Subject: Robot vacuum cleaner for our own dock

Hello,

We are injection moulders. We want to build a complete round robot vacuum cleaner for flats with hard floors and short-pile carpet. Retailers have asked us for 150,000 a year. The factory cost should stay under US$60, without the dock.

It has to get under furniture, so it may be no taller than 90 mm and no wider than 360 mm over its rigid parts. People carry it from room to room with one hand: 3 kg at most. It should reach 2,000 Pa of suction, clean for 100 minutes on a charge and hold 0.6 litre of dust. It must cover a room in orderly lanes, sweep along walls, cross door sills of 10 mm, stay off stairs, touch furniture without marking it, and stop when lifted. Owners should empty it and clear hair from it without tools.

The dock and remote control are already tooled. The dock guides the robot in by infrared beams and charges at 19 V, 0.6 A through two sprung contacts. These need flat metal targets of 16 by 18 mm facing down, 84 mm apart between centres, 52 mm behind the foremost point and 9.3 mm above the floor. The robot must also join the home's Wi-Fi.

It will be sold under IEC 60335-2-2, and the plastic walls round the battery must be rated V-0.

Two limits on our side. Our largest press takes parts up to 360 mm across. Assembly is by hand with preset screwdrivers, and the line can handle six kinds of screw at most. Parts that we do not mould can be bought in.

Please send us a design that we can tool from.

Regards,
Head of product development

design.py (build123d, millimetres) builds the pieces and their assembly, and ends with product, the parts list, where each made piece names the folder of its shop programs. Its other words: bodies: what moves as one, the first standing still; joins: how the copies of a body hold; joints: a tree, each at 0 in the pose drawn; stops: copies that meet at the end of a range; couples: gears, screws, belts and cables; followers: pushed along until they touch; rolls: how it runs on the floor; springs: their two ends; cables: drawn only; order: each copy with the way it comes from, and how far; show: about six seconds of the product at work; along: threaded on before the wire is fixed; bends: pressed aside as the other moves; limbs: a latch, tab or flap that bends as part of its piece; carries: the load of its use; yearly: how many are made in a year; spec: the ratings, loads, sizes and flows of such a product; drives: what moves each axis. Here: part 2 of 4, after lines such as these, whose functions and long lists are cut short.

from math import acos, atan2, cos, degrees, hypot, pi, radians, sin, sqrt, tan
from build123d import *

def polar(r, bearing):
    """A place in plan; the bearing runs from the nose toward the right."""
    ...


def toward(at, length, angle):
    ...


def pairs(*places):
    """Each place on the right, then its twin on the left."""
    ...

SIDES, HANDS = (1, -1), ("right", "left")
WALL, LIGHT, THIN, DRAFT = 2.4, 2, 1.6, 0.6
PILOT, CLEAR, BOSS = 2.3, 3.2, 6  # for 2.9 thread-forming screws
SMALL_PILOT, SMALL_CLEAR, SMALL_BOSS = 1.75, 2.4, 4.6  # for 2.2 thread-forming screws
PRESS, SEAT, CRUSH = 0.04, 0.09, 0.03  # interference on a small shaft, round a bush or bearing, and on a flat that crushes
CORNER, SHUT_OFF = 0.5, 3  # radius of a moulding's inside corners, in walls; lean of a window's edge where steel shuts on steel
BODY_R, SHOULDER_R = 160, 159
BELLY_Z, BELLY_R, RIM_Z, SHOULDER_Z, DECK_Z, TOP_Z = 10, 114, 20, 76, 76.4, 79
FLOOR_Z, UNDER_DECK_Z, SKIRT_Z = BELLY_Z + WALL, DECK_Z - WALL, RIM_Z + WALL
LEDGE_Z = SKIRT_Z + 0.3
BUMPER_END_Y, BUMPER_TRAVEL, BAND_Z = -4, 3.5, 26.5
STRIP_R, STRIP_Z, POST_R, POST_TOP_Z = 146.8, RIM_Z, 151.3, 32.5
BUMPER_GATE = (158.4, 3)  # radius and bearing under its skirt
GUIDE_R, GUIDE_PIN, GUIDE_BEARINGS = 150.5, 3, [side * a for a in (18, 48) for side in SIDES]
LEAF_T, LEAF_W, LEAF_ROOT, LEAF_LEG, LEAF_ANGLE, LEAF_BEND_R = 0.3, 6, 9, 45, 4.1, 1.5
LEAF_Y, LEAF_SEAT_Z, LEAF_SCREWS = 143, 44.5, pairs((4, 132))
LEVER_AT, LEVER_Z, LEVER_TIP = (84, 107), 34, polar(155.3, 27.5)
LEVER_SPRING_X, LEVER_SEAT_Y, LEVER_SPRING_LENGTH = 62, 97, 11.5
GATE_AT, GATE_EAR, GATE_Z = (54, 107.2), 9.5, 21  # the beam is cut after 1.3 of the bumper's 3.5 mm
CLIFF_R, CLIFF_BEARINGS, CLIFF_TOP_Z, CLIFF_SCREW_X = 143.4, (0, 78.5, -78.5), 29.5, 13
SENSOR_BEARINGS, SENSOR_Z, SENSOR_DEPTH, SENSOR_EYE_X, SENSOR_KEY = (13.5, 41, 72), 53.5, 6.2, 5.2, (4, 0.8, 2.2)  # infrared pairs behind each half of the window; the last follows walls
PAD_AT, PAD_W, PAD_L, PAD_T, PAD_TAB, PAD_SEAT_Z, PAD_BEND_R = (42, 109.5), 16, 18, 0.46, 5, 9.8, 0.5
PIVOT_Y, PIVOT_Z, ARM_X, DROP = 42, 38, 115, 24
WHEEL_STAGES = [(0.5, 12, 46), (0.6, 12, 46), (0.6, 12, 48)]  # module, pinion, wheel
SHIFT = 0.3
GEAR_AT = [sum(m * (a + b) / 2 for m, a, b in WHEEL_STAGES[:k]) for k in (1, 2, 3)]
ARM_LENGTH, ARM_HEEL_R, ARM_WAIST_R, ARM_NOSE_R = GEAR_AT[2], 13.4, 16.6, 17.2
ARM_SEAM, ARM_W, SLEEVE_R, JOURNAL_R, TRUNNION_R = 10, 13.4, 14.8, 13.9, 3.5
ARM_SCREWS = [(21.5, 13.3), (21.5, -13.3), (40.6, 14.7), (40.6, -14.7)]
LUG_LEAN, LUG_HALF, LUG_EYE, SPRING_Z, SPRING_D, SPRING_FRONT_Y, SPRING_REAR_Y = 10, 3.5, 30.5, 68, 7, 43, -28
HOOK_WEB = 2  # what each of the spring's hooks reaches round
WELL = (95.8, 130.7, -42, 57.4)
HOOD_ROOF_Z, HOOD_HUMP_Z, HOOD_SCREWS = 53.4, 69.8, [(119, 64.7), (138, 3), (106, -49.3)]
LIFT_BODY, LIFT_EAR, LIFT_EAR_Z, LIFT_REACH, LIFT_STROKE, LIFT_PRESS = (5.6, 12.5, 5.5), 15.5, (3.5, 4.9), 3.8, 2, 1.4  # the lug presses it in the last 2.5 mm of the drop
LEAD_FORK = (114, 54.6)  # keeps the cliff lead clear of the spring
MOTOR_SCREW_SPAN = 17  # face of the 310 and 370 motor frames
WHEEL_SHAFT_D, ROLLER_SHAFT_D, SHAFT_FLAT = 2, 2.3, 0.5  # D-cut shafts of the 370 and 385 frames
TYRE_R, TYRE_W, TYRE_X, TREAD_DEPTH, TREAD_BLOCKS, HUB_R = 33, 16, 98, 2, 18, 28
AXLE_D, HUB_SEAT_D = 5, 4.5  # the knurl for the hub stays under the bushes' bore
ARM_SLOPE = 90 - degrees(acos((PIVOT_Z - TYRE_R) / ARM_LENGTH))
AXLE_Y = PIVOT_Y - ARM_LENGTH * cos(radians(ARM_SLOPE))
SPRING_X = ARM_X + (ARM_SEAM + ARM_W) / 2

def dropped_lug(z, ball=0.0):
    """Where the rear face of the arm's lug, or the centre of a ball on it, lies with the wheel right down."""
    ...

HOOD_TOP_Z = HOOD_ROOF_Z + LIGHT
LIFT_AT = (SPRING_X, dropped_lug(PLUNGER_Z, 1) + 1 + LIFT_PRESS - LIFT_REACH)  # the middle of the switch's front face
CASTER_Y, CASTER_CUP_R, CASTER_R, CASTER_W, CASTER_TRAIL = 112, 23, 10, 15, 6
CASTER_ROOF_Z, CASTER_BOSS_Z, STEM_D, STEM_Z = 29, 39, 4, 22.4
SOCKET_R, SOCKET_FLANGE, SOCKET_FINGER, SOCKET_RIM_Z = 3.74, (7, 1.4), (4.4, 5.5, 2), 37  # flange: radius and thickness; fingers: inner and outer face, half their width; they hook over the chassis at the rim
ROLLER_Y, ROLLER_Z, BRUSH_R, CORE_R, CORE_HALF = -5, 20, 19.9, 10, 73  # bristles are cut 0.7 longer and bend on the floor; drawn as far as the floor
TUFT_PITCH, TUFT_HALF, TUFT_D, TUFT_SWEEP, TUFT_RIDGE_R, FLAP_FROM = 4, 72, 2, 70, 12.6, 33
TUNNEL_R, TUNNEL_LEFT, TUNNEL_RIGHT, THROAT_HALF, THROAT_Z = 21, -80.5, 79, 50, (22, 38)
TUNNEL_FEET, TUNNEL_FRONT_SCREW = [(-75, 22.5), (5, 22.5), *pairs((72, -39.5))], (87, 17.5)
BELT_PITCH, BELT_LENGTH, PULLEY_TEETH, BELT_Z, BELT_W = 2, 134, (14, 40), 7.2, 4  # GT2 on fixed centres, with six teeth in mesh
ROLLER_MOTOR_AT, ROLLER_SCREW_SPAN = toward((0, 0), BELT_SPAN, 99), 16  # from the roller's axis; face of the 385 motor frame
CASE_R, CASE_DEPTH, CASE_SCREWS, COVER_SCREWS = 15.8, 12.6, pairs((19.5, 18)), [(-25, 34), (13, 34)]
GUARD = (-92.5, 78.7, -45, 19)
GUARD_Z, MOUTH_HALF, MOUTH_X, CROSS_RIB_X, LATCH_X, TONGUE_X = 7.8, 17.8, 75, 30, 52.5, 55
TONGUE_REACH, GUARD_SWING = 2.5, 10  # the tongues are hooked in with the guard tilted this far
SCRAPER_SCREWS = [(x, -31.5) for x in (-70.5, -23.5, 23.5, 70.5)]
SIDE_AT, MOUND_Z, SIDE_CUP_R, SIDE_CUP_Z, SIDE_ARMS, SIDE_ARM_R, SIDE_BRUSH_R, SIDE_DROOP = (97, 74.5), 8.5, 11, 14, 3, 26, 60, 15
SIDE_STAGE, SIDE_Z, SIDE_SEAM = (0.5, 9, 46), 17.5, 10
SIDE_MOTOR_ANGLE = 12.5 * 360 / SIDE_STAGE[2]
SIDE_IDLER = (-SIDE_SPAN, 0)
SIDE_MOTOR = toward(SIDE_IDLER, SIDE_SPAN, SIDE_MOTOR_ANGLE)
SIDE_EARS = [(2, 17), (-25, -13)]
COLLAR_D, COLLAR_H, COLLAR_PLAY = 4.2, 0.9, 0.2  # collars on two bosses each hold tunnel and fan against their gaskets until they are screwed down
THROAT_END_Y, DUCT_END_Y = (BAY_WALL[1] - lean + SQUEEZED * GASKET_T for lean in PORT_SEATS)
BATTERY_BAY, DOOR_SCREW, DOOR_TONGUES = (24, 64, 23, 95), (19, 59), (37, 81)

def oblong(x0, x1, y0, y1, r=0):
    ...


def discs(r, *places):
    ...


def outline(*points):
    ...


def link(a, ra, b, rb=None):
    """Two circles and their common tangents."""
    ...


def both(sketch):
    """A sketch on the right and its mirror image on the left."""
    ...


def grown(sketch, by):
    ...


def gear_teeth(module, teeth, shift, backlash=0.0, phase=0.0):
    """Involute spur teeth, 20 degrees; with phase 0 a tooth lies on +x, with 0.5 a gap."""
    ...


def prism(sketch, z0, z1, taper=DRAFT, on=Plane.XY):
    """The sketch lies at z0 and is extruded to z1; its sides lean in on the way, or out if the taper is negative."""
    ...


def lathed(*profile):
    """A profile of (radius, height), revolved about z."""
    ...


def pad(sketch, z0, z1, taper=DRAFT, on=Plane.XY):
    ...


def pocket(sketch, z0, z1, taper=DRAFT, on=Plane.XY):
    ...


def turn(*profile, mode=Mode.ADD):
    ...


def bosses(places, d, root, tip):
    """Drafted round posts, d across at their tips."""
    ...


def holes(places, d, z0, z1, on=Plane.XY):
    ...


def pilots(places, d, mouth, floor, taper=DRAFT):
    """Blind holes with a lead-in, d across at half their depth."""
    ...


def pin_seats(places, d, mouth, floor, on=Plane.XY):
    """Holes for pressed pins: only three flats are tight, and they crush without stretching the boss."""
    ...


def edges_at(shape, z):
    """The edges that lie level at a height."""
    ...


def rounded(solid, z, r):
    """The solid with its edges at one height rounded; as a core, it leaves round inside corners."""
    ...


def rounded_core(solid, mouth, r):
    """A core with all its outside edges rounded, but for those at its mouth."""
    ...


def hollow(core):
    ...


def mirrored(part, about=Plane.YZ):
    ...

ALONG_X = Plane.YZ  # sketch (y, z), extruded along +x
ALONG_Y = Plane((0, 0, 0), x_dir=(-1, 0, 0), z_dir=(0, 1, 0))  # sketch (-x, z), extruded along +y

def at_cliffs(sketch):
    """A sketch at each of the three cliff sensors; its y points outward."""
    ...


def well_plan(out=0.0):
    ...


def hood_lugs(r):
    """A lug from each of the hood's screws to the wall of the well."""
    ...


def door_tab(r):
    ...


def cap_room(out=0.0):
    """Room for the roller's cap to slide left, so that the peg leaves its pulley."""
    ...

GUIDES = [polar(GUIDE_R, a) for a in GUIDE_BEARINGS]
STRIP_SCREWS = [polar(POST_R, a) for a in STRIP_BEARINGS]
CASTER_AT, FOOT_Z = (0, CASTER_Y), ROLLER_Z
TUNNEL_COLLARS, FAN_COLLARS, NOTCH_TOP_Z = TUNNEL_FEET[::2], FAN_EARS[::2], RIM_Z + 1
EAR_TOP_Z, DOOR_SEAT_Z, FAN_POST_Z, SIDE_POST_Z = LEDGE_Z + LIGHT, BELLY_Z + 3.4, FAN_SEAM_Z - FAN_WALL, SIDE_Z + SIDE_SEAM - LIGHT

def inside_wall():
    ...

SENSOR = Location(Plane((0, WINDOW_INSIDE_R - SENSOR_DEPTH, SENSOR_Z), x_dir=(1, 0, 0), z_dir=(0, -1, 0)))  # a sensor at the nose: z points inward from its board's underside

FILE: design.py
def make_sensor_holder():
    """Two black tubes that end on the window, so that the receiver sees none of the emitter's light on it."""
    width, height, foot = SENSOR_KEY
    with BuildPart() as p:
        pad(link((-SENSOR_EYE_X, 0), 3.4, (SENSOR_EYE_X, 0)), 0, -SENSOR_DEPTH - 1)
        add(SENSOR.inverse() * inside_wall(), mode=Mode.INTERSECT)
        pocket(discs(2.15, *pairs((SENSOR_EYE_X, 0))), 0, -SENSOR_DEPTH - 1, -DRAFT)
        pocket(oblong(-width / 2 - 0.05, width / 2 + 0.05, foot - 0.05, 5), height + 0.1 - SENSOR_DEPTH, -SENSOR_DEPTH - 1, 0)
        pilots([(0, 0)], SMALL_PILOT, 0, -SENSOR_DEPTH - 1, 0)
    return p.part


def make_bumper_strip():
    with BuildPart() as p:
        turn((STRIP_R, SKIRT_Z), (STRIP_R + 0.1, STRIP_Z), (BODY_R - 3, STRIP_Z), (BODY_R - 0.3, SKIRT_Z - 0.9), (BODY_R - 0.25, SKIRT_Z))
        pocket(outline((0, 40), (170, BUMPER_END_Y - 2), (170, -170), (-170, -170), (-170, BUMPER_END_Y - 2)) & oblong(-171, 171, -171, 2), STRIP_Z - 1, LEDGE_Z, 0)
        pocket(at_cliffs(oblong(-15, 15, -5, 9, 2)) + discs(27.5, SIDE_AT), STRIP_Z - 1, LEDGE_Z, 0)
        pad(at_cliffs(oblong(-16.5, 16.5, 5.6, 11.5, 1)) - oblong(-30, 30, 0, 170), SKIRT_Z - 1.2, SKIRT_Z, 0)  # shades over the side sensors
        with Locations(*GUIDES):  # guide pins
            turn((0, SKIRT_Z), (GUIDE_PIN / 2, SKIRT_Z), (GUIDE_PIN / 2, EAR_TOP_Z + 0.3), (GUIDE_PIN / 2 - 0.1, EAR_TOP_Z + 3.2), (GUIDE_PIN / 2 - 0.5, EAR_TOP_Z + 3.7), (0, EAR_TOP_Z + 3.7))
        pocket(discs(1.5, polar(BUMPER_GATE[0] - 0.6, BUMPER_GATE[1])), SKIRT_Z, SKIRT_Z - 0.55, 3)  # room for the stub of the bumper's gate
        holes(STRIP_SCREWS, SMALL_CLEAR, STRIP_Z - 1, LEDGE_Z)
        holes(STRIP_SCREWS, 4.8, STRIP_Z - 1, STRIP_Z + 1.4)
    return p.part


LEAF_TAB_HALF, LEAF_TAB_LENGTH, LEAF_TOP = 7.5, 15, -3  # the legs' upper edge lies below the seat


def make_bumper_leaf():
    """Two long legs behind the bumper's ribs, and a tab bent back for the screws; the origin is on the leaf's back, level with the seat."""
    r, t = LEAF_BEND_R, LEAF_T
    with BuildPart() as p:
        with BuildSketch(Plane.XY.offset(LEAF_TOP)):
            with BuildLine():
                knee = (LEAF_ROOT, t + r)
                ends = [toward(knee, reach, LEAF_ANGLE - 90) for reach in (r + t, r)]
                Polyline((LEAF_ROOT, 0), (0, 0), (0, t), (LEAF_ROOT, t))
                CenterArc(knee, r + t, -90, LEAF_ANGLE)
                CenterArc(knee, r, -90, LEAF_ANGLE)
                Polyline(ends[0], toward(ends[0], LEAF_LEG, LEAF_ANGLE), toward(ends[1], LEAF_LEG, LEAF_ANGLE), ends[1])
            make_face()
            mirror(about=Plane.YZ)
        extrude(amount=-LEAF_W)
        tab = (oblong(-LEAF_TAB_LENGTH, t, LEAF_TOP - 1, t) - oblong(-r, 1, -r, 1) + (discs(r + t, (-r, -r)) & oblong(-r, 1, -r, 1))) - oblong(-20, 0, -20, 0, r)
        pad(tab, -LEAF_TAB_HALF, LEAF_TAB_HALF, 0, ALONG_X)
        holes([(x, y - LEAF_Y) for x, y in LEAF_SCREWS], SMALL_CLEAR, -1, 1)
    return p.part


LEVER_PEG = (LEVER_SPRING_X - LEVER_AT[0], LEVER_SEAT_Y + LEVER_SPRING_LENGTH - LEVER_AT[1])

def make_bump_lever_right():
    """A bell crank: the nose rides on the bumper, the flag dips into a light gate."""
    tip, flag = (LEVER_TIP[0] - LEVER_AT[0], LEVER_TIP[1] - LEVER_AT[1]), GATE_AT[0] - LEVER_AT[0]
    with BuildPart() as p:
        plan = discs(4) + link((0, 0), 2.2, tip, 2) + oblong(flag - 1, -1.5, LEVER_PEG[1], LEVER_PEG[1] + 3) + oblong(flag - 1, flag + 1, LEVER_PEG[1], LEVER_PEG[1] + 4.2)
        pad(plan, 0, 2, 1)
        pad(plan, 0, -2, 1)
        pad(oblong(flag - 0.6, flag + 0.6, LEVER_PEG[1] + 0.1, LEVER_PEG[1] + 4.1), -1.5, -8)
        pad(discs(1.4, (-LEVER_PEG[0], 0)), LEVER_PEG[1] + 0.5, LEVER_PEG[1] - 2.5, 3, ALONG_Y)
        holes([(0, 0)], 4.65, -3, 3)
    return p.part


def make_bump_lever_left():
    return mirrored(make_bump_lever_right())


def coil(outer, wire, length):
    with BuildPart() as p:
        pad(discs(outer / 2) - discs(outer / 2 - wire), 0, length, 0)
    return p.part


# Outside, wire and fitted length; the coils are drawn as sleeves and the arm spring without its hooks
LEVER_SPRING, ARM_SPRING, LATCH_SPRING = (4, 0.3, LEVER_SPRING_LENGTH), (SPRING_D, 0.7, SPRING_FRONT_Y - SPRING_REAR_Y), (7.4, 0.6, 14.5)


def make_lever_spring():
    return coil(*LEVER_SPRING)


# ---------------------------------------------------------------- underside fittings
def make_battery_door():
    x0, x1, y0, y1 = BATTERY_BAY
    with BuildPart() as p:
        pad(grown(oblong(*BATTERY_BAY, 1.5), -0.25) + door_tab(4.5), BELLY_Z, FLOOR_Z, 3)
        pad(door_tab(4.3) & oblong(0, x0 + 1, y0, y1), FLOOR_Z, DOOR_SEAT_Z, 3)
        for y in DOOR_TONGUES:
            pad(outline((x1 - 2, FLOOR_Z - 0.5), (x1 - 0.4, FLOOR_Z - 0.5), (x1 - 0.4, FLOOR_Z + 0.1), (x1 + 1, FLOOR_Z + 0.1), (x1 + 1.8, FLOOR_Z + 0.8), (x1 + 1.8, FLOOR_Z + 1.6), (x1 - 2, FLOOR_Z + 1.6)), -y - 4, -y + 4, 0, Plane.XZ)
        holes([DOOR_SCREW], SMALL_CLEAR, BELLY_Z, RIM_Z)
        holes([DOOR_SCREW], 4.8, BELLY_Z, BELLY_Z + 1.9)
    return p.part


def make_battery_pad():
    with BuildPart() as p:
        pad(oblong(-12, 12, -12, 28, 2), 0, 2, 0)
    return p.part


PAD_GRIP, PAD_FOLD = 3.5, 2.5  # thickness of the seat, and the length of tab that lies on it
PAD_UPRIGHT = PAD_GRIP - PAD_BEND_R + pi / 2 * (PAD_BEND_R + PAD_T / 2) + PAD_FOLD


def pad_plate():
    return oblong(-PAD_W / 2, PAD_W / 2, -PAD_L / 2, PAD_L / 2, 2) - both(oblong(PAD_W / 2 - PAD_BEND_R - PAD_T, PAD_W, -PAD_TAB / 2 - 0.7, PAD_TAB / 2 + 0.7))


def make_charging_pad(folded=True):
    """A plated plate whose two tabs pass through the chassis and are folded inward; z = 0 is its seat."""
    r, t, half = PAD_BEND_R, PAD_T, PAD_W / 2
    with BuildPart() as p:
        pad(pad_plate(), -t, 0, 0)
        top = PAD_GRIP if folded else 20
        tabs = oblong(-half, half, -t, top + t, r + t) - oblong(-half + t, half - t, 0, top, r)
        tabs -= oblong(-half + r + t + PAD_FOLD, half - r - t - PAD_FOLD, 1, 30) if folded else oblong(-20, 20, PAD_UPRIGHT, 30)
        pad(tabs, -PAD_TAB / 2, PAD_TAB / 2, 0, ALONG_Y)
    return p.part


def make_cliff_lens():
    """A cup under an emitter or a receiver; z = 0 is the face that looks at the floor."""
    height = CLIFF_TOP_Z - LEDGE_Z
    with BuildPart() as p:
        pad(oblong(0.85, 9.05, -2.85, 2.85, 1), WALL, 0, 1)
        pad(oblong(0.75, 9.8, -3, 3, 1), height, WALL)  # the gated end stands clear of its pocket
        pocket(oblong(1.85, 7.9, -1.85, 1.85, 0.5), height, 1.1)
    return p.part


# ---------------------------------------------------------------- wheel arms: x runs from the pivot to the axle, z outboard
PIN_D, PIN_L, PIN_Z, GEAR_BORE = 2, 16, -2.7, 2.16  # the pins are pressed to height, and have 0.7 of room below
HEAD_SEAT_Z = ARM_W - 1.1  # the cover's screws are sunk, to pass the edge of the wheel opening
INNER_PLANE, OUTER_PLANE = (2.3, 6.4), (7, 11.1)
GEAR_PINS = [(GEAR_AT[0], 0), (GEAR_AT[1], 0)]
MOTOR_SCREWS = [(0, side * MOTOR_SCREW_SPAN / 2) for side in SIDES]
ARM_CORNER_R = 0.7  # stays clear of the motor's rim and of its screws' heads
GEAR_GATE_R = 4.6  # the gate of a cluster gear lies sunk in its cored web, off the faces that run
BUSH, AXLE_BOSS_Z, SLEEVE_Z = (AXLE_D + 0.04, 8, 4), -9, -22  # sintered bush 5 x 8 x 4


def arm_plan(inset=0.0):
    return link((0, 0), ARM_HEEL_R - inset, (GEAR_AT[1], 0), ARM_WAIST_R - inset) + link((GEAR_AT[1], 0), ARM_WAIST_R - inset, (ARM_LENGTH, 0), ARM_NOSE_R - inset)


def arm_room():
    return arm_plan(THIN) - discs(SMALL_BOSS / 2, *ARM_SCREWS)


def make_arm_case():
    """The gearbox tray, with the motor's sleeve, on which it swings, and the axle's boss."""
    with BuildPart() as p:
        pad(arm_plan(), ARM_SEAM, 0, -0.8)
        pad(discs(SLEEVE_R), 0, THIN, 1)
        hollow(rounded(prism(arm_room(), ARM_SEAM, THIN), THIN, ARM_CORNER_R))
        turn((12.35, 0), (SLEEVE_R, 0), (SLEEVE_R - 0.25, SLEEVE_Z + 3.1), (JOURNAL_R, SLEEVE_Z + 3.1), (JOURNAL_R - 0.04, SLEEVE_Z + 0.4), (JOURNAL_R - 0.4, SLEEVE_Z), (12.62, SLEEVE_Z))
        bosses([(ARM_LENGTH, 0)], 11.4, 0, AXLE_BOSS_Z)
        fillet([edge for edge in edges_at(p, 0) if edge.is_closed], ARM_CORNER_R)
        bosses(GEAR_PINS, 4.6, THIN, INNER_PLANE[0] - 0.3)
        bosses(GEAR_PINS, 3.8, 0, PIN_Z - 1.7)
        pocket(discs(BUSH[1] / 2 - 0.6, (ARM_LENGTH, 0)), THIN, AXLE_BOSS_Z, 2)
        seat = (BUSH[1] - SEAT) / 2
        with Locations((ARM_LENGTH, 0)):
            for mouth, way in ((AXLE_BOSS_Z, 1), (THIN, -1)):
                turn((0, mouth), (seat + 0.4, mouth), (seat, mouth + way * 1.1), (seat, mouth + way * BUSH[2]), (0, mouth + way * BUSH[2]), mode=Mode.SUBTRACT)
        holes([(0, 0)], 6.5, -1, ARM_SEAM)
        holes(MOTOR_SCREWS, 2.7, -1, THIN)
        pin_seats(GEAR_PINS, PIN_D, INNER_PLANE[0] - 0.3, PIN_Z - 0.7)
        pilots(ARM_SCREWS, SMALL_PILOT, ARM_SEAM, THIN + 0.6)
    return p.part


def make_arm_cover_right():
    """The gearbox lid, with the pivot's trunnion and the lug with an eye for the spring's hook. Its lip finds the case before the pins find their holes."""
    lug, lip_zone = Rot(0, 0, -ARM_SLOPE - LUG_LEAN), oblong(-20, 6, -20, 20) + oblong(26, 36, -20, 20)
    with BuildPart() as p:
        pad(arm_plan() + lug * oblong(-LUG_HALF, LUG_HALF, -LUG_EYE - 3, -8, 1), ARM_SEAM, ARM_W)
        turn((0, ARM_W), (5, ARM_W), (5, ARM_W + 2.05), (TRUNNION_R, ARM_W + 2.05), (TRUNNION_R, ARM_W + 4.2), (TRUNNION_R - 0.4, ARM_W + 4.6), (0, ARM_W + 4.6))
        pocket(arm_room() - (lip_zone - arm_plan(THIN + 1.5)), ARM_SEAM, ARM_W - THIN, 0)
        pad((arm_plan(THIN + 0.1) - arm_plan(THIN + 1.5)) & lip_zone, ARM_SEAM, ARM_SEAM - 2.8, 4)
        pocket(discs(2), ARM_SEAM, ARM_W + 3)
        pocket(lug * discs(0.9, (LUG_HALF - HOOK_WEB - 0.9, -LUG_EYE)), ARM_SEAM - 1, ARM_W + 1, -DRAFT)
        bosses(GEAR_PINS, 4.6, ARM_W - THIN, OUTER_PLANE[1] + 0.45)
        pad(discs(3.1, *ARM_SCREWS) & arm_plan(0.5), ARM_W - THIN, OUTER_PLANE[1] + 0.35, 0)
        pilots(GEAR_PINS, PIN_D + 0.06, OUTER_PLANE[1] + 0.45, ARM_W + 1, 0)
        holes(ARM_SCREWS, SMALL_CLEAR, ARM_SEAM, ARM_W)
        pocket(Sketch() + [link((x, y), 2.25, (x, 1.5 * y)) for x, y in ARM_SCREWS], HEAD_SEAT_Z, ARM_W + 1, 0)
    return p.part


def make_arm_cover_left():
    return mirrored(make_arm_cover_right(), Plane.XZ)


def spur_wheel(module, teeth, face, hollow_from):
    """Adds a wheel's toothed rim, web and hub; it is cored out from one face."""
    pad(gear_teeth(module, teeth, -SHIFT, 0.16 * module, 0.5), *face, 0)
    root = module * (teeth / 2 - 1.25 - SHIFT)
    pocket(discs(root - 1.5) - discs(4.4 if teeth == WHEEL_STAGES[2][2] else 2.7), hollow_from, sum(face) / 2, 2)


def spur_pinion(module, teeth, z0, z1):
    pad(gear_teeth(module, teeth, SHIFT, 0.04 * module), z0, z1, 0)


def flatted(d, less=0.0):
    """The section of a motor's D-cut shaft, made smaller by less."""
    return discs((d - less) / 2) & oblong(-d, (d - less) / 2 - SHAFT_FLAT, -d, d)


def make_wheel_pinion():
    with BuildPart() as p:
        spur_pinion(*WHEEL_STAGES[0][:2], OUTER_PLANE[0] - 0.3, OUTER_PLANE[1] + 0.2)
        pocket(flatted(WHEEL_SHAFT_D, PRESS), 0, ARM_W, 0)
    return p.part


def make_first_gear():
    with BuildPart() as p:
        spur_wheel(WHEEL_STAGES[0][0], WHEEL_STAGES[0][2], (OUTER_PLANE[0], OUTER_PLANE[1] + 0.2), OUTER_PLANE[1] + 0.2)
        spur_pinion(*WHEEL_STAGES[1][:2], INNER_PLANE[0] - 0.1, OUTER_PLANE[0])
        pilots([(0, 0)], GEAR_BORE, INNER_PLANE[0] - 0.1, ARM_W, 0)
    return p.part


def make_second_gear():
    with BuildPart() as p:
        spur_wheel(WHEEL_STAGES[1][0], WHEEL_STAGES[1][2], (INNER_PLANE[0] - 0.1, INNER_PLANE[1]), INNER_PLANE[0] - 0.1)
        spur_pinion(*WHEEL_STAGES[2][:2], INNER_PLANE[1], OUTER_PLANE[1] + 0.2)
        pilots([(0, 0)], GEAR_BORE, INNER_PLANE[0] - 0.1, ARM_W, 0)
    return p.part


def make_axle_gear():
    with BuildPart() as p:
        spur_wheel(WHEEL_STAGES[2][0], WHEEL_STAGES[2][2], OUTER_PLANE, OUTER_PLANE[1])
        holes([(0, 0)], AXLE_D - 0.08, 0, ARM_W)
    return p.part


WHEEL_Z = TYRE_X - ARM_X  # the wheel's inboard face
HUB_SEAT = [(0, WHEEL_Z + 1.8), (HUB_SEAT_D / 2 - 0.4, WHEEL_Z + 1.8), (HUB_SEAT_D / 2, WHEEL_Z + 2.2), (HUB_SEAT_D / 2, AXLE_BOSS_Z - 0.2), (AXLE_D / 2, AXLE_BOSS_Z + 0.2)]
AXLE_PROFILE = [*HUB_SEAT, (AXLE_D / 2, THIN + 0.15), (3.2, THIN + 0.15), (3.2, OUTER_PLANE[0]), (AXLE_D / 2, OUTER_PLANE[0]), (AXLE_D / 2, OUTER_PLANE[1] - 0.3), (AXLE_D / 2 - 0.4, OUTER_PLANE[1] + 0.1), (0, OUTER_PLANE[1] + 0.1)]


def make_axle():
    """Knurled at both ends, for the hub and the gear; the stepped end passes the bushes, and the collar bears on the inner one."""
    with BuildPart() as p:
        turn(*AXLE_PROFILE)
    return p.part


def make_wheel_hub():
    """A dish, closed toward the middle of the robot; z = 0 is the tyre's inboard face."""
    nave = AXLE_BOSS_Z - WHEEL_Z - 0.2
    with BuildPart() as p:
        turn((0, 0), (HUB_R - 0.17, 0), (HUB_R, TYRE_W), (HUB_R - LIGHT, TYRE_W), (HUB_R - LIGHT - 0.17, WALL), (0, WALL))
        bosses([(0, 0)], 9.6, WALL, nave)
        with PolarLocations(0, 6):
            pad(oblong(4, HUB_R - 1.5, -0.75, 0.75), WALL, nave - 0.8, 1)
        fillet(edges_at(p, WALL), CORNER * LIGHT)
        pilots([(0, 0)], HUB_SEAT_D - 1.5 * PRESS, nave, 1.8, 0)
        pocket(discs(5) - discs(4), -1, 0.3, 0)
    return p.part


def make_tyre():
    """Two staggered rows of blocks."""
    pitch = 360 / TREAD_BLOCKS
    with BuildPart() as p:
        turn((HUB_R - 0.17, 0), (TYRE_R - TREAD_DEPTH - 0.1, 0), (TYRE_R - TREAD_DEPTH, TYRE_W / 2), (TYRE_R - TREAD_DEPTH - 0.1, TYRE_W), (HUB_R, TYRE_W))
        for side, turned in ((1, 0), (-1, pitch / 2)):
            with PolarLocations(0, TREAD_BLOCKS, turned):
                pad(outline((TYRE_R - 4, -4), (TYRE_R + 1, -2.7), (TYRE_R + 1, 2.7), (TYRE_R - 4, 4)) & discs(TYRE_R), TYRE_W / 2, TYRE_W / 2 + side * TYRE_W / 2)
    return p.part


def hood_body(inset=0.0, foot=PIVOT_Z):
    """A flat roof over the arm and motor, and a hump over the tyre."""
    out = LIGHT - 0.1 - inset
    with BuildPart() as p:
        pad(discs(HOOD_HUMP_Z - TYRE_R - inset, (AXLE_Y, TYRE_R)), 80, 130, 0, ALONG_X)
        add(prism(oblong(WELL[0] - out, ARM_X + 0.2 + out, -60, 60) & well_plan(out), foot, TOP_Z), mode=Mode.INTERSECT)
        pad(well_plan(out), foot, HOOD_TOP_Z - inset)
    return p.part


def saddle_room(land=0.0, reach=0.0):
    """Room for the arm's journal and trunnion in the two walls of the right well."""
    return [prism(discs(r + 0.13 + land, (PIVOT_Y, PIVOT_Z)), x0, x1, 0, ALONG_X) for r, x0, x1 in ((JOURNAL_R, 92 - reach, 98), (TRUNNION_R, 129, 134 + reach))]


LUG_SLOT, HOOD_CORNER_R = (dropped_lug(HOOD_TOP_Z), PIVOT_Y + 10), 0.8


def make_wheel_hood_right():
    """Closes the wheel well and the pivot's saddles, stops the arm both ways, anchors its spring and seats the lift switch."""
    roof, post, lift_screw = HOOD_TOP_Z, HOOD_HUMP_Z, (LIFT_AT[0], LIFT_AT[1] - LIFT_EAR)
    brace = outline((SPRING_REAR_Y + 1, roof - 1), (SPRING_REAR_Y + 1, post), (SPRING_REAR_Y - 6.5, post), (WELL[2] - 1, roof + 1), (WELL[2] - 1, roof - 1))
    with BuildPart() as p:
        add(hood_body())
        fillet([edge for edge in edges_at(p, roof) if edge.is_interior], HOOD_CORNER_R)
        pad(hood_lugs(3.3), PIVOT_Z, PIVOT_Z + WALL, 0)
        hollow(rounded_core(hood_body(LIGHT - 0.1), PIVOT_Z, HOOD_CORNER_R))
        pad(oblong(ARM_X + 3, ARM_X + ARM_W - 1, AXLE_Y - 1, AXLE_Y + 1), roof - 1, TYRE_R + ARM_NOSE_R + 0.1)
        add(prism(oblong(SPRING_X - 1.2, SPRING_X + 1.2, WELL[2] - 2, SPRING_REAR_Y), roof - 1, post) & prism(brace, ARM_X, WELL[1], 0, ALONG_X))
        pocket(oblong(SPRING_X - 3, SPRING_X + 3, SPRING_REAR_Y - HOOK_WEB - 1.8, SPRING_REAR_Y - HOOK_WEB), SPRING_Z - 0.4, TOP_Z, -2)
        bosses([lift_screw], SMALL_BOSS, roof - 1, roof + LIFT_EAR_Z[0])
        with Locations(LIFT_AT):
            pad(both(oblong(LIFT_BODY[0] / 2 + 0.1, LIFT_BODY[0] / 2 + 1.3, -8, 0)), roof, roof + 2, 0)
        bosses([toward(LEAD_FORK, side * 2.4, 90) for side in SIDES], 2.2, roof - 1, roof + 7)
        pilots([lift_screw], SMALL_PILOT, roof + LIFT_EAR_Z[0], HOOD_ROOF_Z - 1)
        pocket(oblong(ARM_X + ARM_SEAM - 0.5, ARM_X + ARM_W + 0.5, *LUG_SLOT), HOOD_ROOF_Z - 1, roof + 1, 0)
        hollow(saddle_room())
        holes(HOOD_SCREWS, CLEAR, PIVOT_Z - 1, PIVOT_Z + 3)
    return p.part


def make_wheel_hood_left():
    return mirrored(make_wheel_hood_right())


def make_arm_spring():
    return coil(*ARM_SPRING)


# ---------------------------------------------------------------- caster: the origin is on the floor under the swivel
FORK_FOOT_Z, FORK_RIM_Z, FORK_TOP_Z, CASTER_PIN = 6, 21, CASTER_ROOF_Z - 0.9, (3, 24)
PIN_NECK, CLIP_ROOT_Z = (2.5, 7.7, 10.6), CASTER_R + 5.6  # the pin's two necks: diameter, and both ends from its middle; the top of the fingers that hold them


def fork_cone(inset=0.0):
    rim = CASTER_CUP_R - 1.2 - 1.1 * inset
    return lathed((0, FORK_FOOT_Z + inset), (14.5 - 0.6 * inset, FORK_FOOT_Z + inset), (rim - 0.03, FORK_RIM_Z - 1), (rim, FORK_RIM_Z), (0, FORK_RIM_Z))


def fork_pockets(out=0.0):
    """The roller's pocket, and the two at the ends of its pin."""
    half = CASTER_W / 2 + 0.45
    return (oblong(-half - out, half + out, -CASTER_TRAIL - CASTER_R - 0.9 - out, CASTER_R - CASTER_TRAIL + 0.9 + out, 1 + out), both(oblong(half + 2.4 - out, 24, -CASTER_TRAIL - 3.5 - out, 3.5 - CASTER_TRAIL + out)))


def pin_clip():
    """What is cut from the fork to leave two sprung fingers round each neck of the roller's pin, seen along x."""
    y, z, r, foot = -CASTER_TRAIL, CASTER_R, PIN_NECK[0] / 2, FORK_FOOT_Z - 1
    gap = r - 0.2
    mouth = outline((y - gap, z), (y + gap, z), (y + gap, z - 1.3), (y + 1.9, foot), (y - 1.9, foot), (y - gap, z - 1.3))
    return discs(r + 0.02, (y, z)) + mouth + oblong(y - 0.5, y + 0.5, z, CLIP_ROOT_Z) + oblong(y - 3.2, y - 2.4, foot, CLIP_ROOT_Z) + oblong(y + 2.4, y + 3.2, foot, CLIP_ROOT_Z)


def make_caster_fork():
    with BuildPart() as p:
        add(fork_cone())
        add(fork_cone(-0.5) & prism(both(oblong(3.4, 4.6, CASTER_R, 30)), FORK_RIM_Z, FORK_FOOT_Z + 0.5, 1))  # two ribs down its leading side
        room = fork_cone(THIN) - prism(fork_pockets(THIN)[0], FORK_FOOT_Z, 30) - prism(fork_pockets(THIN)[1], FORK_FOOT_Z, CLIP_ROOT_Z + 0.9 + THIN)
        hollow(rounded(room, FORK_FOOT_Z + THIN, CORNER * THIN))
        add(prism(fork_pockets(THIN)[0], FORK_FOOT_Z, STEM_Z + 0.4) & (fork_cone() + prism(discs(CASTER_CUP_R - 1.2), FORK_RIM_Z, 30, 0)))
        bosses([(0, 0)], 8, STEM_Z, FORK_TOP_Z)
        for plan, roof in zip(fork_pockets(), (2 * CASTER_R + 0.9, CLIP_ROOT_Z + 0.9)):
            for face in plan.faces():
                hollow(rounded(prism(face, FORK_FOOT_Z - 1, roof), roof, CORNER * THIN))
        pocket(oblong(-CASTER_W / 2 - 0.4, CASTER_W / 2 + 0.4, -30, -CASTER_R), FORK_FOOT_Z - 1, 16.5)
        pocket(pin_clip(), -12, 12, 0, ALONG_X)
        pilots([(0, 0)], STEM_D - 0.06, FORK_TOP_Z, STEM_Z - 0.2, 0)
    return p.part


def make_caster_socket():
    """The bearing of the caster's stem. Two sprung fingers hold it in the chassis until the caster is pulled; flats on the flange let the mould reach under their hooks."""
    x0, x1, half = SOCKET_FINGER
    base, rim = CASTER_ROOF_Z, SOCKET_RIM_Z
    with BuildPart() as p:
        pad(discs(SOCKET_FLANGE[0]) & oblong(-x1, x1, -9, 9), base, base + SOCKET_FLANGE[1], 0)
        pad(discs(SOCKET_R), base, CASTER_BOSS_Z, 0)
        finger = outline((x0, base + 0.5), (x1, base + 0.5), (x1, rim), (x1 + 0.4, rim + 0.7), (x1 + 0.4, rim + 0.9), (x0 + 0.4, rim + 1.8), (x0, rim + 1.8))
        pad(both(finger), -half, half, 0, ALONG_Y)
        holes([(0, 0)], STEM_D + 0.2, base - 1, CASTER_BOSS_Z + 1)
    return p.part


def make_caster_roller():
    """A barrel, cored out from both faces."""
    half = CASTER_W / 2
    with BuildPart() as p:
        with BuildSketch(Plane.XZ):
            with BuildLine():
                ThreePointArc((CASTER_R - 2.2, -half), (CASTER_R, 0), (CASTER_R - 2.2, half))
                Polyline((CASTER_R - 2.2, half), (1.6, half), (1.6, -half), (CASTER_R - 2.2, -half))
            make_face()
        revolve(axis=Axis.Z)
        for side in SIDES:
            pocket(discs(CASTER_R - 3.4) - discs(3.2), side * half, side * 1, 1)
    return p.part


STEM_PROFILE = [(0, STEM_Z), (STEM_D / 2 - 0.3, STEM_Z), (STEM_D / 2, STEM_Z + 0.3), (STEM_D / 2, FORK_TOP_Z), (3.5, FORK_TOP_Z), (3.5, CASTER_ROOF_Z), (STEM_D / 2, CASTER_ROOF_Z), (STEM_D / 2, CASTER_BOSS_Z + 2.2), (STEM_D / 2 - 0.3, CASTER_BOSS_Z + 2.5), (0, CASTER_BOSS_Z + 2.5)]
STEM_GROOVE = (3.2, CASTER_BOSS_Z + 0.2, CASTER_BOSS_Z + 0.85)  # for a DIN 6799 clip


def make_caster_stem():
    with BuildPart() as p:
        turn(*STEM_PROFILE)
        pocket(discs(STEM_D) - discs(STEM_GROOVE[0] / 2), *STEM_GROOVE[1:], 0)
    return p.part


# ---------------------------------------------------------------- roller: z along its axis, toward the drive
PEG, PEG_END, PLUG_DEPTH, CORE_BORE_R, CORE_DRAFT, FLAP_T, FLANGE_T = 5, 84, 7, 7.4, 0.52, 1.5, 1.5
ROLLER_PIN_L, ROLLER_PIN_Z = 11, -4.1  # the idle journal
TUFT_ROOT_R, FLAP_ROOT_R, CAP_Z, CAP_HALF = TUFT_RIDGE_R - 2 * TUFT_D, 10.2, (-CORE_HALF - 12, -CORE_HALF - 1.9), 8


def tuft_angle(z):
    """The ends of the V lead, so that it gathers the dirt toward the throat."""
    return TUFT_SWEEP * (0.5 - abs(z) / TUFT_HALF)


# Angle and z. Each row sweeps the other's gaps, and both spare the guard's cross ribs
TUFT_PLACES = [(row + tuft_angle(z), z) for row, start in ((0, TUFT_PITCH), (180, TUFT_PITCH // 2)) for z in range(start - TUFT_HALF, TUFT_HALF, TUFT_PITCH) if abs(abs(z) - CROSS_RIB_X) >= 3]


def tuft_ridge():
    """One row's ridge, seen along x."""
    stations = [TUFT_HALF * k / 2 for k in range(-2, 3)]
    middle = lambda z: (CORE_R + TUFT_RIDGE_R) / 2 * sin(radians(tuft_angle(z)))
    return outline(*((middle(z) + 2.2, z) for z in stations), *((middle(z) - 2.2, z) for z in stations[::-1]))


def core_bore(z):
    return CORE_BORE_R - (CORE_HALF - abs(z)) * tan(radians(CORE_DRAFT))


def make_roller_core(drilled=True):
    """A tube with grooved rails for the flaps, and two V ridges in which the tufts' blind holes are two diameters deep."""
    with BuildPart() as p:
        with PolarLocations(0, 2):
            pad(tuft_ridge(), TUFT_RIDGE_R, 1, -DRAFT, ALONG_X)
        add(prism(discs(TUFT_RIDGE_R), -CORE_HALF, CORE_HALF, 0), mode=Mode.INTERSECT)
        pad(discs(CORE_R), -CORE_HALF, CORE_HALF, 0)
        rails = both(oblong(-CORE_HALF + 1, -FLAP_FROM + 1.5, -2.3, 2.3))
        on = Plane((0, 0, 0), x_dir=(0, 0, 1), z_dir=(0, 1, 0))
        for side in SIDES:
            pad(rails, side * (CORE_R - 0.6), side * (FLAP_ROOT_R + 2.4), 1, on)
            pocket(both(oblong(-CORE_HALF + 2.4, -FLAP_FROM + 0.1, -FLAP_T / 2, FLAP_T / 2)), side * FLAP_ROOT_R, side * 20, 0, on)
            turn((0, side * 1), (core_bore(1), side * 1), (core_bore(CORE_HALF - PLUG_DEPTH), side * (CORE_HALF - PLUG_DEPTH)), (CORE_BORE_R, side * (CORE_HALF - PLUG_DEPTH)), (CORE_BORE_R, side * CORE_HALF), (0, side * CORE_HALF), mode=Mode.SUBTRACT)
        pocket(oblong(-1.1, 1.1, -CORE_BORE_R - 1.3, CORE_BORE_R + 1.3), CORE_HALF, CORE_HALF - 2.8, 0)
        if drilled:
            with Locations(*(Pos(0, 0, z) * Rot(0, 0, a) * Rot(0, 90, 0) for a, z in TUFT_PLACES)):
                turn((0, TUFT_RIDGE_R + 1), (TUFT_D / 2, TUFT_RIDGE_R + 1), (TUFT_D / 2, TUFT_ROOT_R), (0, TUFT_ROOT_R - 0.3 * TUFT_D), mode=Mode.SUBTRACT)
    return p.part


def roller_end():
    """Adds a hollow plug and its hair shield; z = 0 is the core's end."""
    plug = CORE_BORE_R - 0.03
    turn((0, FLANGE_T), (13, FLANGE_T), (13, 0), (plug, 0), (plug, -2.9), (plug - 0.1, -PLUG_DEPTH + 1), (plug - 0.5, -PLUG_DEPTH + 0.5), (plug - 1.7, -PLUG_DEPTH + 0.5), (plug - 1.8, 0), (0, 0))


def make_roller_drive_end():
    neck = TUNNEL_RIGHT - CORE_HALF - 0.3
    with BuildPart() as p:
        roller_end()
        pad(oblong(-1, 1, -CORE_BORE_R - 1.1, CORE_BORE_R + 1.1) - discs(CORE_BORE_R - 1), 0, -2.6, 0)
        bosses([(0, 0)], 8.6, FLANGE_T, neck)
        pad(oblong(-PEG / 2, PEG / 2, -PEG / 2, PEG / 2), neck, PEG_END - CORE_HALF)
        pocket(discs(2.4), 0, neck - 1.8, 1)
        pocket(discs(1.1), neck - 1.8, PEG_END - CORE_HALF - 1.5, 1)
    return p.part


def make_roller_idle_end():
    with BuildPart() as p:
        roller_end()
        bosses([(0, 0)], 8.6, 0, ROLLER_PIN_Z - 1.4)
        pilots([(0, 0)], AXLE_D - 0.06, FLANGE_T, ROLLER_PIN_Z, 0)
    return p.part


def make_roller_cap():
    """A square block that carries the idle bush; z = 0 faces the roller."""
    length = CAP_Z[1] - CAP_Z[0]
    with BuildPart() as p:
        pad(oblong(-CAP_HALF, CAP_HALF, -CAP_HALF, CAP_HALF, 2), length, 0)
        pocket(oblong(-CAP_HALF + THIN, CAP_HALF - THIN, -CAP_HALF + THIN, CAP_HALF - THIN, 1), length, BUSH[2] + 1.4)
        holes([(0, 0)], BUSH[1] - SEAT, 0, BUSH[2])
        holes([(0, 0)], AXLE_D + 1, 0, length)
    return p.part


def make_roller_flap():
    with BuildPart() as p:
        pad(oblong(FLAP_FROM, CORE_HALF - 2.5, FLAP_ROOT_R, BRUSH_R, 0.5), -FLAP_T / 2, FLAP_T / 2, 0)
    return p.part


# ---------------------------------------------------------------- tunnel and roller drive
TUNNEL_FOOT_T, CAP_ROOM_X = WALL, CAP_Z[0] - 5.9


def tunnel_section(r, foot, lean):
    return (discs(r, (ROLLER_Y, ROLLER_Z)) & oblong(-60, 60, ROLLER_Z, 60)) + outline((ROLLER_Y - r, ROLLER_Z), (ROLLER_Y - r + lean, foot), (ROLLER_Y + r - lean, foot), (ROLLER_Y + r, ROLLER_Z))


def tunnel_room(out=0.0, foot=BELLY_Z):
    """The space for the roller and its cap, grown by out."""
    with BuildPart() as p:
        pad(tunnel_section(TUNNEL_R + out, foot, -0.1), 0.8 * TUNNEL_LEFT - 40, TUNNEL_RIGHT + 1, 0, ALONG_X)
        add(prism(oblong(TUNNEL_LEFT - out, 100, -60, 60), foot, 60), mode=Mode.INTERSECT)
        fillet(p.faces().sort_by(Axis.X)[0].edges() - edges_at(p, foot), CORNER * WALL + out)
        pad(cap_room(out), foot, ROLLER_Z + CAP_HALF + 0.1 + out)
    return p.part


def throat():
    return prism(oblong(-THROAT_HALF, THROAT_HALF, THROAT_Z[0] + 0.2, THROAT_Z[1] + 0.2, 2), THROAT_END_Y - 0.5, ROLLER_Y - 6, DRAFT, ALONG_Y)


def make_tunnel():
    outer = TUNNEL_R + WALL
    with BuildPart() as p:
        pad(tunnel_section(outer, FLOOR_Z + 0.1, 0.1), TUNNEL_LEFT - 3, TUNNEL_RIGHT, 0, ALONG_X)
        add(prism(oblong(TUNNEL_LEFT - WALL, 100, -60, 60), FLOOR_Z, 60), mode=Mode.INTERSECT)
        pad(oblong(CAP_ROOM_X - LIGHT, TUNNEL_LEFT, ROLLER_Y - CAP_HALF - WALL, ROLLER_Y + CAP_HALF + WALL, 1), FLOOR_Z + 0.1, ROLLER_Z + CAP_HALF + LIGHT)
        pad(oblong(-THROAT_HALF - WALL, THROAT_HALF + WALL, THROAT_END_Y, ROLLER_Y - 4), ROLLER_Z, THROAT_Z[1] + WALL)
        fillet(edges_at(p, ROLLER_Z).filter_by(Axis.X).sort_by_distance((0, ROLLER_Y - outer, ROLLER_Z))[0], CORNER * WALL)
        # feet, the lug for the screw from below, and the bosses for the belt case
        for x, y in TUNNEL_FEET:
            pad(link((x, y), 3.6, (x, ROLLER_Y + (18 if y > 0 else -18))), FOOT_Z, FOOT_Z + TUNNEL_FOOT_T, 0)
        elbow = (TUNNEL_FRONT_SCREW[0], 22)
        pad(link(TUNNEL_FRONT_SCREW, 3.2, elbow) + link(elbow, 3.2, (70, elbow[1])) + oblong(67, 77, 14, elbow[1]), FOOT_Z, FOOT_Z + TUNNEL_FOOT_T, 0)
        pad(discs(3, TUNNEL_FRONT_SCREW), FOOT_Z, FLOOR_Z + 3)
        pad(discs(3, TUNNEL_FRONT_SCREW), FOOT_Z, FOOT_Z + 4.6)
        for y, z in CASE_SCREWS:
            add(prism(link((ROLLER_Y + y, ROLLER_Z + z), 2.3, (ROLLER_Y + y, ROLLER_Z + 8), 2.5), 60, TUNNEL_RIGHT, 0, ALONG_X) & prism(oblong(TUNNEL_RIGHT - 7, 90, -60, 60), ROLLER_Z, 60))
        add(tunnel_room(), mode=Mode.SUBTRACT)
        add(throat(), mode=Mode.SUBTRACT)
        pocket(both(oblong(TONGUE_X - 5.3, TONGUE_X + 5.3, 10, 25)), FLOOR_Z, FLOOR_Z + 2.3, 0)
        holes(TUNNEL_FEET, CLEAR, FOOT_Z - 1, FOOT_Z + 3)
        holes(TUNNEL_COLLARS, COLLAR_D + COLLAR_PLAY, FOOT_Z - 1, FOOT_Z + COLLAR_H + 0.1)
        pilots([TUNNEL_FRONT_SCREW], PILOT, FLOOR_Z + 3, FOOT_Z + 3.4)
        holes([(ROLLER_Y + y, ROLLER_Z + z) for y, z in CASE_SCREWS], SMALL_PILOT, TUNNEL_RIGHT - 5.6, TUNNEL_RIGHT, ALONG_X)
    return p.part


BEARING, BEARING_Z = (10, 19, 5), 1  # 6800
ROLLER_MOTOR_SCREWS = [(ROLLER_MOTOR_AT[0] + side * ROLLER_SCREW_SPAN / 2, ROLLER_MOTOR_AT[1]) for side in SIDES]
PULLEY_R = [teeth * BELT_PITCH / (2 * pi) - 0.25 for teeth in PULLEY_TEETH]  # over the teeth


def belt_plan(inset=0.0):
    return link((0, 0), CASE_R - inset, ROLLER_MOTOR_AT, 13.2 - inset)

def make_belt_case():
    """Closes the tunnel's end and carries motor and bearing; its rim is the bulge beside the wheel. The origin is on the roller's axis."""
    with BuildPart() as p:
        end = Pos(-ROLLER_Y, -ROLLER_Z) * tunnel_section(TUNNEL_R + WALL, FLOOR_Z + 0.1, 0.1)
        pad(end + belt_plan() + discs(3.4, *CASE_SCREWS) + link(COVER_SCREWS[0], 3, COVER_SCREWS[1]) + oblong(-20, 20, 10, 21) + outline((-20, 20), (14, 20), COVER_SCREWS[1], COVER_SCREWS[0]) - belt_plan(0.5), 0, LIGHT, 0)
        pad(belt_plan(), 0, CASE_DEPTH, 1)
        hollow(rounded(prism(belt_plan(THIN), CASE_DEPTH, LIGHT, 1), LIGHT, CORNER * THIN))
        bosses([(0, 0)], BEARING[1] + 4, LIGHT, BEARING_Z + 3.3)
        pilots([(0, 0)], BEARING[1] - SEAT, BEARING_Z + 3.3, BEARING_Z, 0)
        holes([(0, 0)], 14.5, -1, CASE_DEPTH)
        holes([ROLLER_MOTOR_AT], 10.06, -1, 3)  # the motor's boss sets the centres
        holes(ROLLER_MOTOR_SCREWS, 2.7, -1, 3)
        holes(CASE_SCREWS + COVER_SCREWS, SMALL_CLEAR, -1, 3)
    return p.part


def make_belt_cover():
    with BuildPart() as p:
        pad(belt_plan(0.1) + link(COVER_SCREWS[0], 2.8, COVER_SCREWS[1]), CASE_DEPTH, CASE_DEPTH + THIN, 0)
        pad(belt_plan(THIN + 0.15) - belt_plan(THIN + 1.1) - discs(CASE_R), CASE_DEPTH, CASE_DEPTH - 1.2, 0)
        bosses(COVER_SCREWS, SMALL_BOSS, CASE_DEPTH, LIGHT)
        pilots(COVER_SCREWS, SMALL_PILOT, LIGHT, CASE_DEPTH - 0.4)
        holes([(0, 0)], 4.2, CASE_DEPTH - 1, CASE_DEPTH + 3)
    return p.part


def pulley_teeth(which):
    with BuildSketch() as s:
        Circle(PULLEY_R[which])
        with PolarLocations(PULLEY_R[which] - 0.15, PULLEY_TEETH[which]):
            Circle(0.6, mode=Mode.SUBTRACT)
    return s.sketch


def make_motor_pulley():
    with BuildPart() as p:
        pad(pulley_teeth(0), BELT_Z - 0.4, BELT_Z + BELT_W + 0.6, 0)
        turn((0, BELT_Z - 0.4), (PULLEY_R[0] + 1.5, BELT_Z - 0.4), (PULLEY_R[0] + 1.5, BELT_Z - 1.4), (2.8, BELT_Z - 1.4), (2.8, BELT_Z - 3.4), (0, BELT_Z - 3.4))
        pocket(flatted(ROLLER_SHAFT_D, PRESS), 0, CASE_DEPTH, 0)
    return p.part


def make_roller_pulley():
    """The hub runs in the bearing and takes the roller's square peg; the stub runs in the cover. Its flange faces the motor pulley's across the belt."""
    seat, face = BEARING_Z + BEARING[2], BELT_Z + BELT_W + 1
    with BuildPart() as p:
        pad(pulley_teeth(1), BELT_Z - 0.6, face, 0)
        pad(discs(PULLEY_R[1] + 1), face - 0.8, face, 0)
        pocket(discs(PULLEY_R[1] - 2.2) - discs(3.4), face, BELT_Z + 1.4, 2)
        turn((0, 0), (BEARING[0] / 2 - 0.4, 0), (BEARING[0] / 2 + PRESS / 2, 0.4), (BEARING[0] / 2 + PRESS / 2, seat), (6.1, seat), (6.1, BELT_Z - 0.6), (0, BELT_Z - 0.6))
        turn((0, face), (3.4, face), (3.4, CASE_DEPTH - 0.2), (2, CASE_DEPTH - 0.2), (2, CASE_DEPTH + THIN - 0.3), (1.7, CASE_DEPTH + THIN), (0, CASE_DEPTH + THIN))
        pocket(oblong(-PEG / 2 - 0.1, PEG / 2 + 0.1, -PEG / 2 - 0.1, PEG / 2 + 0.1), 0, seat)
        pocket(discs(1.6), seat, face - 0.6, 1)
    return p.part


# ---------------------------------------------------------------- brush guard
GUARD_TOP_Z, SCRAPER_Z, STRIP_FOOT_Z, SPRING_TOP_Z = BELLY_Z, GUARD_Z - 1, GUARD_Z - 3.6, 19.4


def cross_rib_arc(drop):
    """What lies above an arc that hangs under the mouth."""
    return discs(33 + drop, (ROLLER_Y, 37.6))


def make_brush_guard():
    x0, x1, y0, y1 = GUARD
    mouth = oblong(-MOUTH_X, MOUTH_X, ROLLER_Y - MOUTH_HALF, ROLLER_Y + MOUTH_HALF, 1)
    with BuildPart() as p:
        # a plate with a ramp in front and a round edge behind; the frame of the mouth does not float, and a groove sets it off
        with BuildSketch(ALONG_X.offset(x0)) as section:
            Polygon((y0, GUARD_TOP_Z), (y0, GUARD_Z), (y1 - 3, GUARD_Z), (y1, GUARD_TOP_Z - 0.9), (y1, GUARD_TOP_Z), align=None)
            fillet(section.vertices().group_by(Axis.X)[0].sort_by(Axis.Y)[0], 1.8)
        extrude(amount=x1 - x0)
        frame = oblong(-MOUTH_X - 1.4, MOUTH_X + 1.4, -37, ROLLER_Y + MOUTH_HALF + 1.4, 1)
        pocket(grown(frame, 1.1) - frame, GUARD_Z, GUARD_Z + 1.1, 0)
        pad(frame - oblong(-MOUTH_X, MOUTH_X, -40, ROLLER_Y), GUARD_Z, GUARD_Z - 1.4, 5)
        pocket(mouth, GUARD_TOP_Z, GUARD_Z - 3, -1)
        for side in SIDES:
            pad((cross_rib_arc(2.2) - cross_rib_arc(0)) & oblong(ROLLER_Y - 19.5, ROLLER_Y + 19.5, 0, GUARD_TOP_Z), side * (CROSS_RIB_X - 1), side * (CROSS_RIB_X + 1), 0, ALONG_X)
        # sprung latches behind, tongues in front
        pocket(both(oblong(LATCH_X - 9.5, LATCH_X + 9.5, y0 - 1, y0 + 6.6)), GUARD_Z - 1, GUARD_TOP_Z + 1, 0)
        pocket(both(oblong(LATCH_X - 9.5, LATCH_X + 9.5, y0, y0 + 7.5)), GUARD_Z, GUARD_Z + 1.1, 0)  # the groove opens into their windows
        spring = outline((y0 + 8.1, GUARD_Z + 0.2), (y0 + 7.35, SPRING_TOP_Z - 1), (y0 + 6.35, SPRING_TOP_Z), (y0 + 1.3, SPRING_TOP_Z), (y0 + 0.3, SPRING_TOP_Z - 1), (y0, FLOOR_Z + 0.1), (y0 + 0.1, 5.5), (y0 + 1.3, 5.5), (y0 + 1.6, SPRING_TOP_Z - 1.9), (y0 + 2.2, SPRING_TOP_Z - 1.3), (y0 + 5.4, SPRING_TOP_Z - 1.3), (y0 + 6, SPRING_TOP_Z - 1.9), (y0 + 6.6, GUARD_Z + 0.2))
        barb = outline((y0 + 0.5, FLOOR_Z + 0.05), (y0 - 0.9, FLOOR_Z + 0.05), (y0 - 0.9, FLOOR_Z + 0.6), (y0 + 0.5, FLOOR_Z + 3.6))
        front = ROLLER_Y + TUNNEL_R
        tongue = outline((front - 1.6, GUARD_TOP_Z), (front - 0.16, GUARD_TOP_Z), (front - 0.1, FLOOR_Z + 0.05), (front + TONGUE_REACH, FLOOR_Z + 0.05), (front + TONGUE_REACH, FLOOR_Z + 1.1), (front + 0.8, FLOOR_Z + 2), (front - 1.5, FLOOR_Z + 2))
        for side in SIDES:
            pad(spring, side * (LATCH_X - 7.5), side * (LATCH_X + 7.5), 0, ALONG_X)
            pad(barb, side * (LATCH_X - 5), side * (LATCH_X + 5), 0, ALONG_X)
            pad(tongue, side * (TONGUE_X - 5), side * (TONGUE_X + 5), 0, ALONG_X)
        # the seat for the roller's cap, with its stop
        pad(oblong(CAP_Z[0], CAP_Z[0] + 6, ROLLER_Y - 6, ROLLER_Y + 6) - oblong(CAP_Z[0] + 1.5, 0, ROLLER_Y - 4.5, ROLLER_Y + 4.5), GUARD_TOP_Z, ROLLER_Z - CAP_HALF - 0.05, 0)
        pad(oblong(CAP_Z[0] - 2.6, CAP_Z[0] - 0.2, ROLLER_Y - 3.5, ROLLER_Y + 7), GUARD_TOP_Z, ROLLER_Z - 3)
        bosses(SCRAPER_SCREWS, SMALL_BOSS, GUARD_TOP_Z, 14)
        pilots(SCRAPER_SCREWS, SMALL_PILOT, GUARD_Z, 13)
    return p.part


def make_scraper():
    with BuildPart() as p:
        pad(outline((-36, SCRAPER_Z - 0.2), (-26.6, SCRAPER_Z - 0.2), (-23.5, 0.2), (-22.8, 0.5), (-25.6, GUARD_Z), (-36, GUARD_Z)), -MOUTH_X + 0.4, MOUTH_X - 0.4, 0, ALONG_X)
        holes(SCRAPER_SCREWS, SMALL_BOSS + 0.2, 0, GUARD_TOP_Z)
    return p.part


def make_scraper_strip():
    """Its collars seat on the guard, and leave the scraper squeezed by a sixth."""
    with BuildPart() as p:
        pad(oblong(-MOUTH_X + 0.4, MOUTH_X - 0.4, -36.5, -26.9, 1), SCRAPER_Z, STRIP_FOOT_Z, 12)
        bosses(SCRAPER_SCREWS, SMALL_BOSS, SCRAPER_Z, GUARD_Z)
        holes(SCRAPER_SCREWS, SMALL_CLEAR, 0, GUARD_TOP_Z)
        holes(SCRAPER_SCREWS, 4.8, 0, STRIP_FOOT_Z + 1.5)
    return p.part


# ---------------------------------------------------------------- side brush: the origin is on its axis, under the gear case
SIDE_LOW, SIDE_HIGH, SIDE_SHAFT_D, SQUARE, SQUARE_Z = (2.1, 5.6), (6.2, 9.4), 6, 4.2, (-11.3, -6.8)
SIDE_PIN, SIDE_PIN_Z, SIDE_PINION_W, SIDE_BORE = (1.5, 12), -0.6, 4, 2  # the pin is pressed home, and its hole in the lid goes through
IDLER_TOP_Z = SIDE_HIGH[1] + 0.1  # only its hub runs on the lid
SIDE_TURN = 90 + 360 / SIDE_STAGE[2]
SIDE_MOTOR_SCREWS = [toward(SIDE_MOTOR, side * MOTOR_SCREW_SPAN / 2, SIDE_MOTOR_ANGLE + 90) for side in SIDES]


def side_plan(inset=0.0):
    return link((0, 0), 14 - inset, SIDE_IDLER) + link(SIDE_IDLER, 14 - inset, SIDE_MOTOR, 13.1 - inset)


def side_flange():
    return side_plan() + link(SIDE_EARS[0], 3.2, (0, 8)) + link(SIDE_EARS[1], 3.2, SIDE_IDLER)


def make_side_gear_case():
    """Of unfilled nylon, which takes the pressed pin without cracking and does not grind the acetal shaft."""
    with BuildPart() as p:
        pad(side_plan(), SIDE_SEAM, 0, 1)
        pad(side_flange() - side_plan(0.5), SIDE_SEAM, SIDE_SEAM - LIGHT, 0)
        pocket(side_plan(THIN), SIDE_SEAM, THIN, 1)
        pad(discs(5), 0, SQUARE_Z[1] + 0.8, 1)
        bosses([SIDE_IDLER], 4.6, SIDE_PIN_Z - 0.7, SIDE_LOW[0] - 0.2)
        bosses([(0, 0)], 9.4, THIN, SIDE_LOW[0] - 0.15)
        pocket(discs(SIDE_SHAFT_D / 2 + 0.11), SIDE_LOW[0], SQUARE_Z[1])
        pin_seats([SIDE_IDLER], SIDE_PIN[0], SIDE_LOW[0] - 0.2, SIDE_PIN_Z)
        holes(SIDE_EARS, CLEAR, 0, SIDE_SEAM + 1)
    return p.part


def make_side_gear_lid():
    with BuildPart() as p:
        pad(side_flange(), SIDE_SEAM, SIDE_SEAM + THIN, 0)
        pad((side_plan(THIN + 0.15) - side_plan(THIN + 1.1)) & (discs(8, (12, 0)) + discs(7, toward(SIDE_MOTOR, 11, SIDE_MOTOR_ANGLE))), SIDE_SEAM, SIDE_SEAM - 1.2, 0)
        holes([SIDE_MOTOR], 6.5, 0, 20)
        holes(SIDE_MOTOR_SCREWS, 2.2, 0, 20)
        pilots([(0, 0)], 2.6, SIDE_SEAM, 20, 0)
        bosses([SIDE_IDLER], 4.6, SIDE_SEAM, IDLER_TOP_Z + 0.2)
        pilots([SIDE_IDLER], SIDE_PIN[0] + 0.06, IDLER_TOP_Z + 0.2, 20, 0)
        holes(SIDE_EARS, CLEAR, 0, 20)
    return p.part


def make_side_pinion():
    with BuildPart() as p:
        spur_pinion(*SIDE_STAGE[:2], 0, SIDE_PINION_W)
        holes([(0, 0)], SIDE_BORE, -1, 5)
    return p.part


def make_side_idler():
    with BuildPart() as p:
        spur_wheel(SIDE_STAGE[0], SIDE_STAGE[2], (SIDE_HIGH[0], IDLER_TOP_Z), IDLER_TOP_Z)
        spur_pinion(*SIDE_STAGE[:2], SIDE_LOW[0] - 0.1, SIDE_HIGH[0])
        holes([(0, 0)], SIDE_PIN[0] + 0.16, 0, 20)
        turn((0, SIDE_LOW[0] - 0.1), (SIDE_PIN[0] / 2 + 0.25, SIDE_LOW[0] - 0.1), (0, SIDE_LOW[0] + 1.4), mode=Mode.SUBTRACT)
    return p.part


def make_side_shaft():
    """The output wheel and its shaft. The square end drives the brush, whose fingers snap into the neck above it."""
    with BuildPart() as p:
        spur_wheel(SIDE_STAGE[0], SIDE_STAGE[2], SIDE_LOW, SIDE_LOW[1])
        pad(discs(SIDE_SHAFT_D / 2), SIDE_LOW[0], SQUARE_Z[1])
        pad(oblong(-SQUARE / 2, SQUARE / 2, -SQUARE / 2, SQUARE / 2, 0.5), SQUARE_Z[1], SQUARE_Z[0])
        pad(discs(1.75), SIDE_LOW[1], SIDE_SEAM - 0.1)
        pad(discs(1.2), SIDE_SEAM - 0.1, SIDE_SEAM + THIN)
        pocket(oblong(-3, 3, -3, 3) - oblong(-1.75, 1.75, -1.75, 1.75), SQUARE_Z[1], SQUARE_Z[1] - 1.6, 0)
        pocket(discs(1), SQUARE_Z[0], SIDE_LOW[0] + 1)  # cored against sinks
    return p.part


SIDE_ARM_Z, BRISTLE_D, BRISTLE_GRIP = SQUARE_Z[0] - 0.4, 2.4, 6
BRISTLE_Z = SIDE_ARM_Z - 1.3
BRISTLE_MOUTH = Pos(SIDE_ARM_R, 0, BRISTLE_Z) * Rot(0, 90 + SIDE_DROOP, 0)
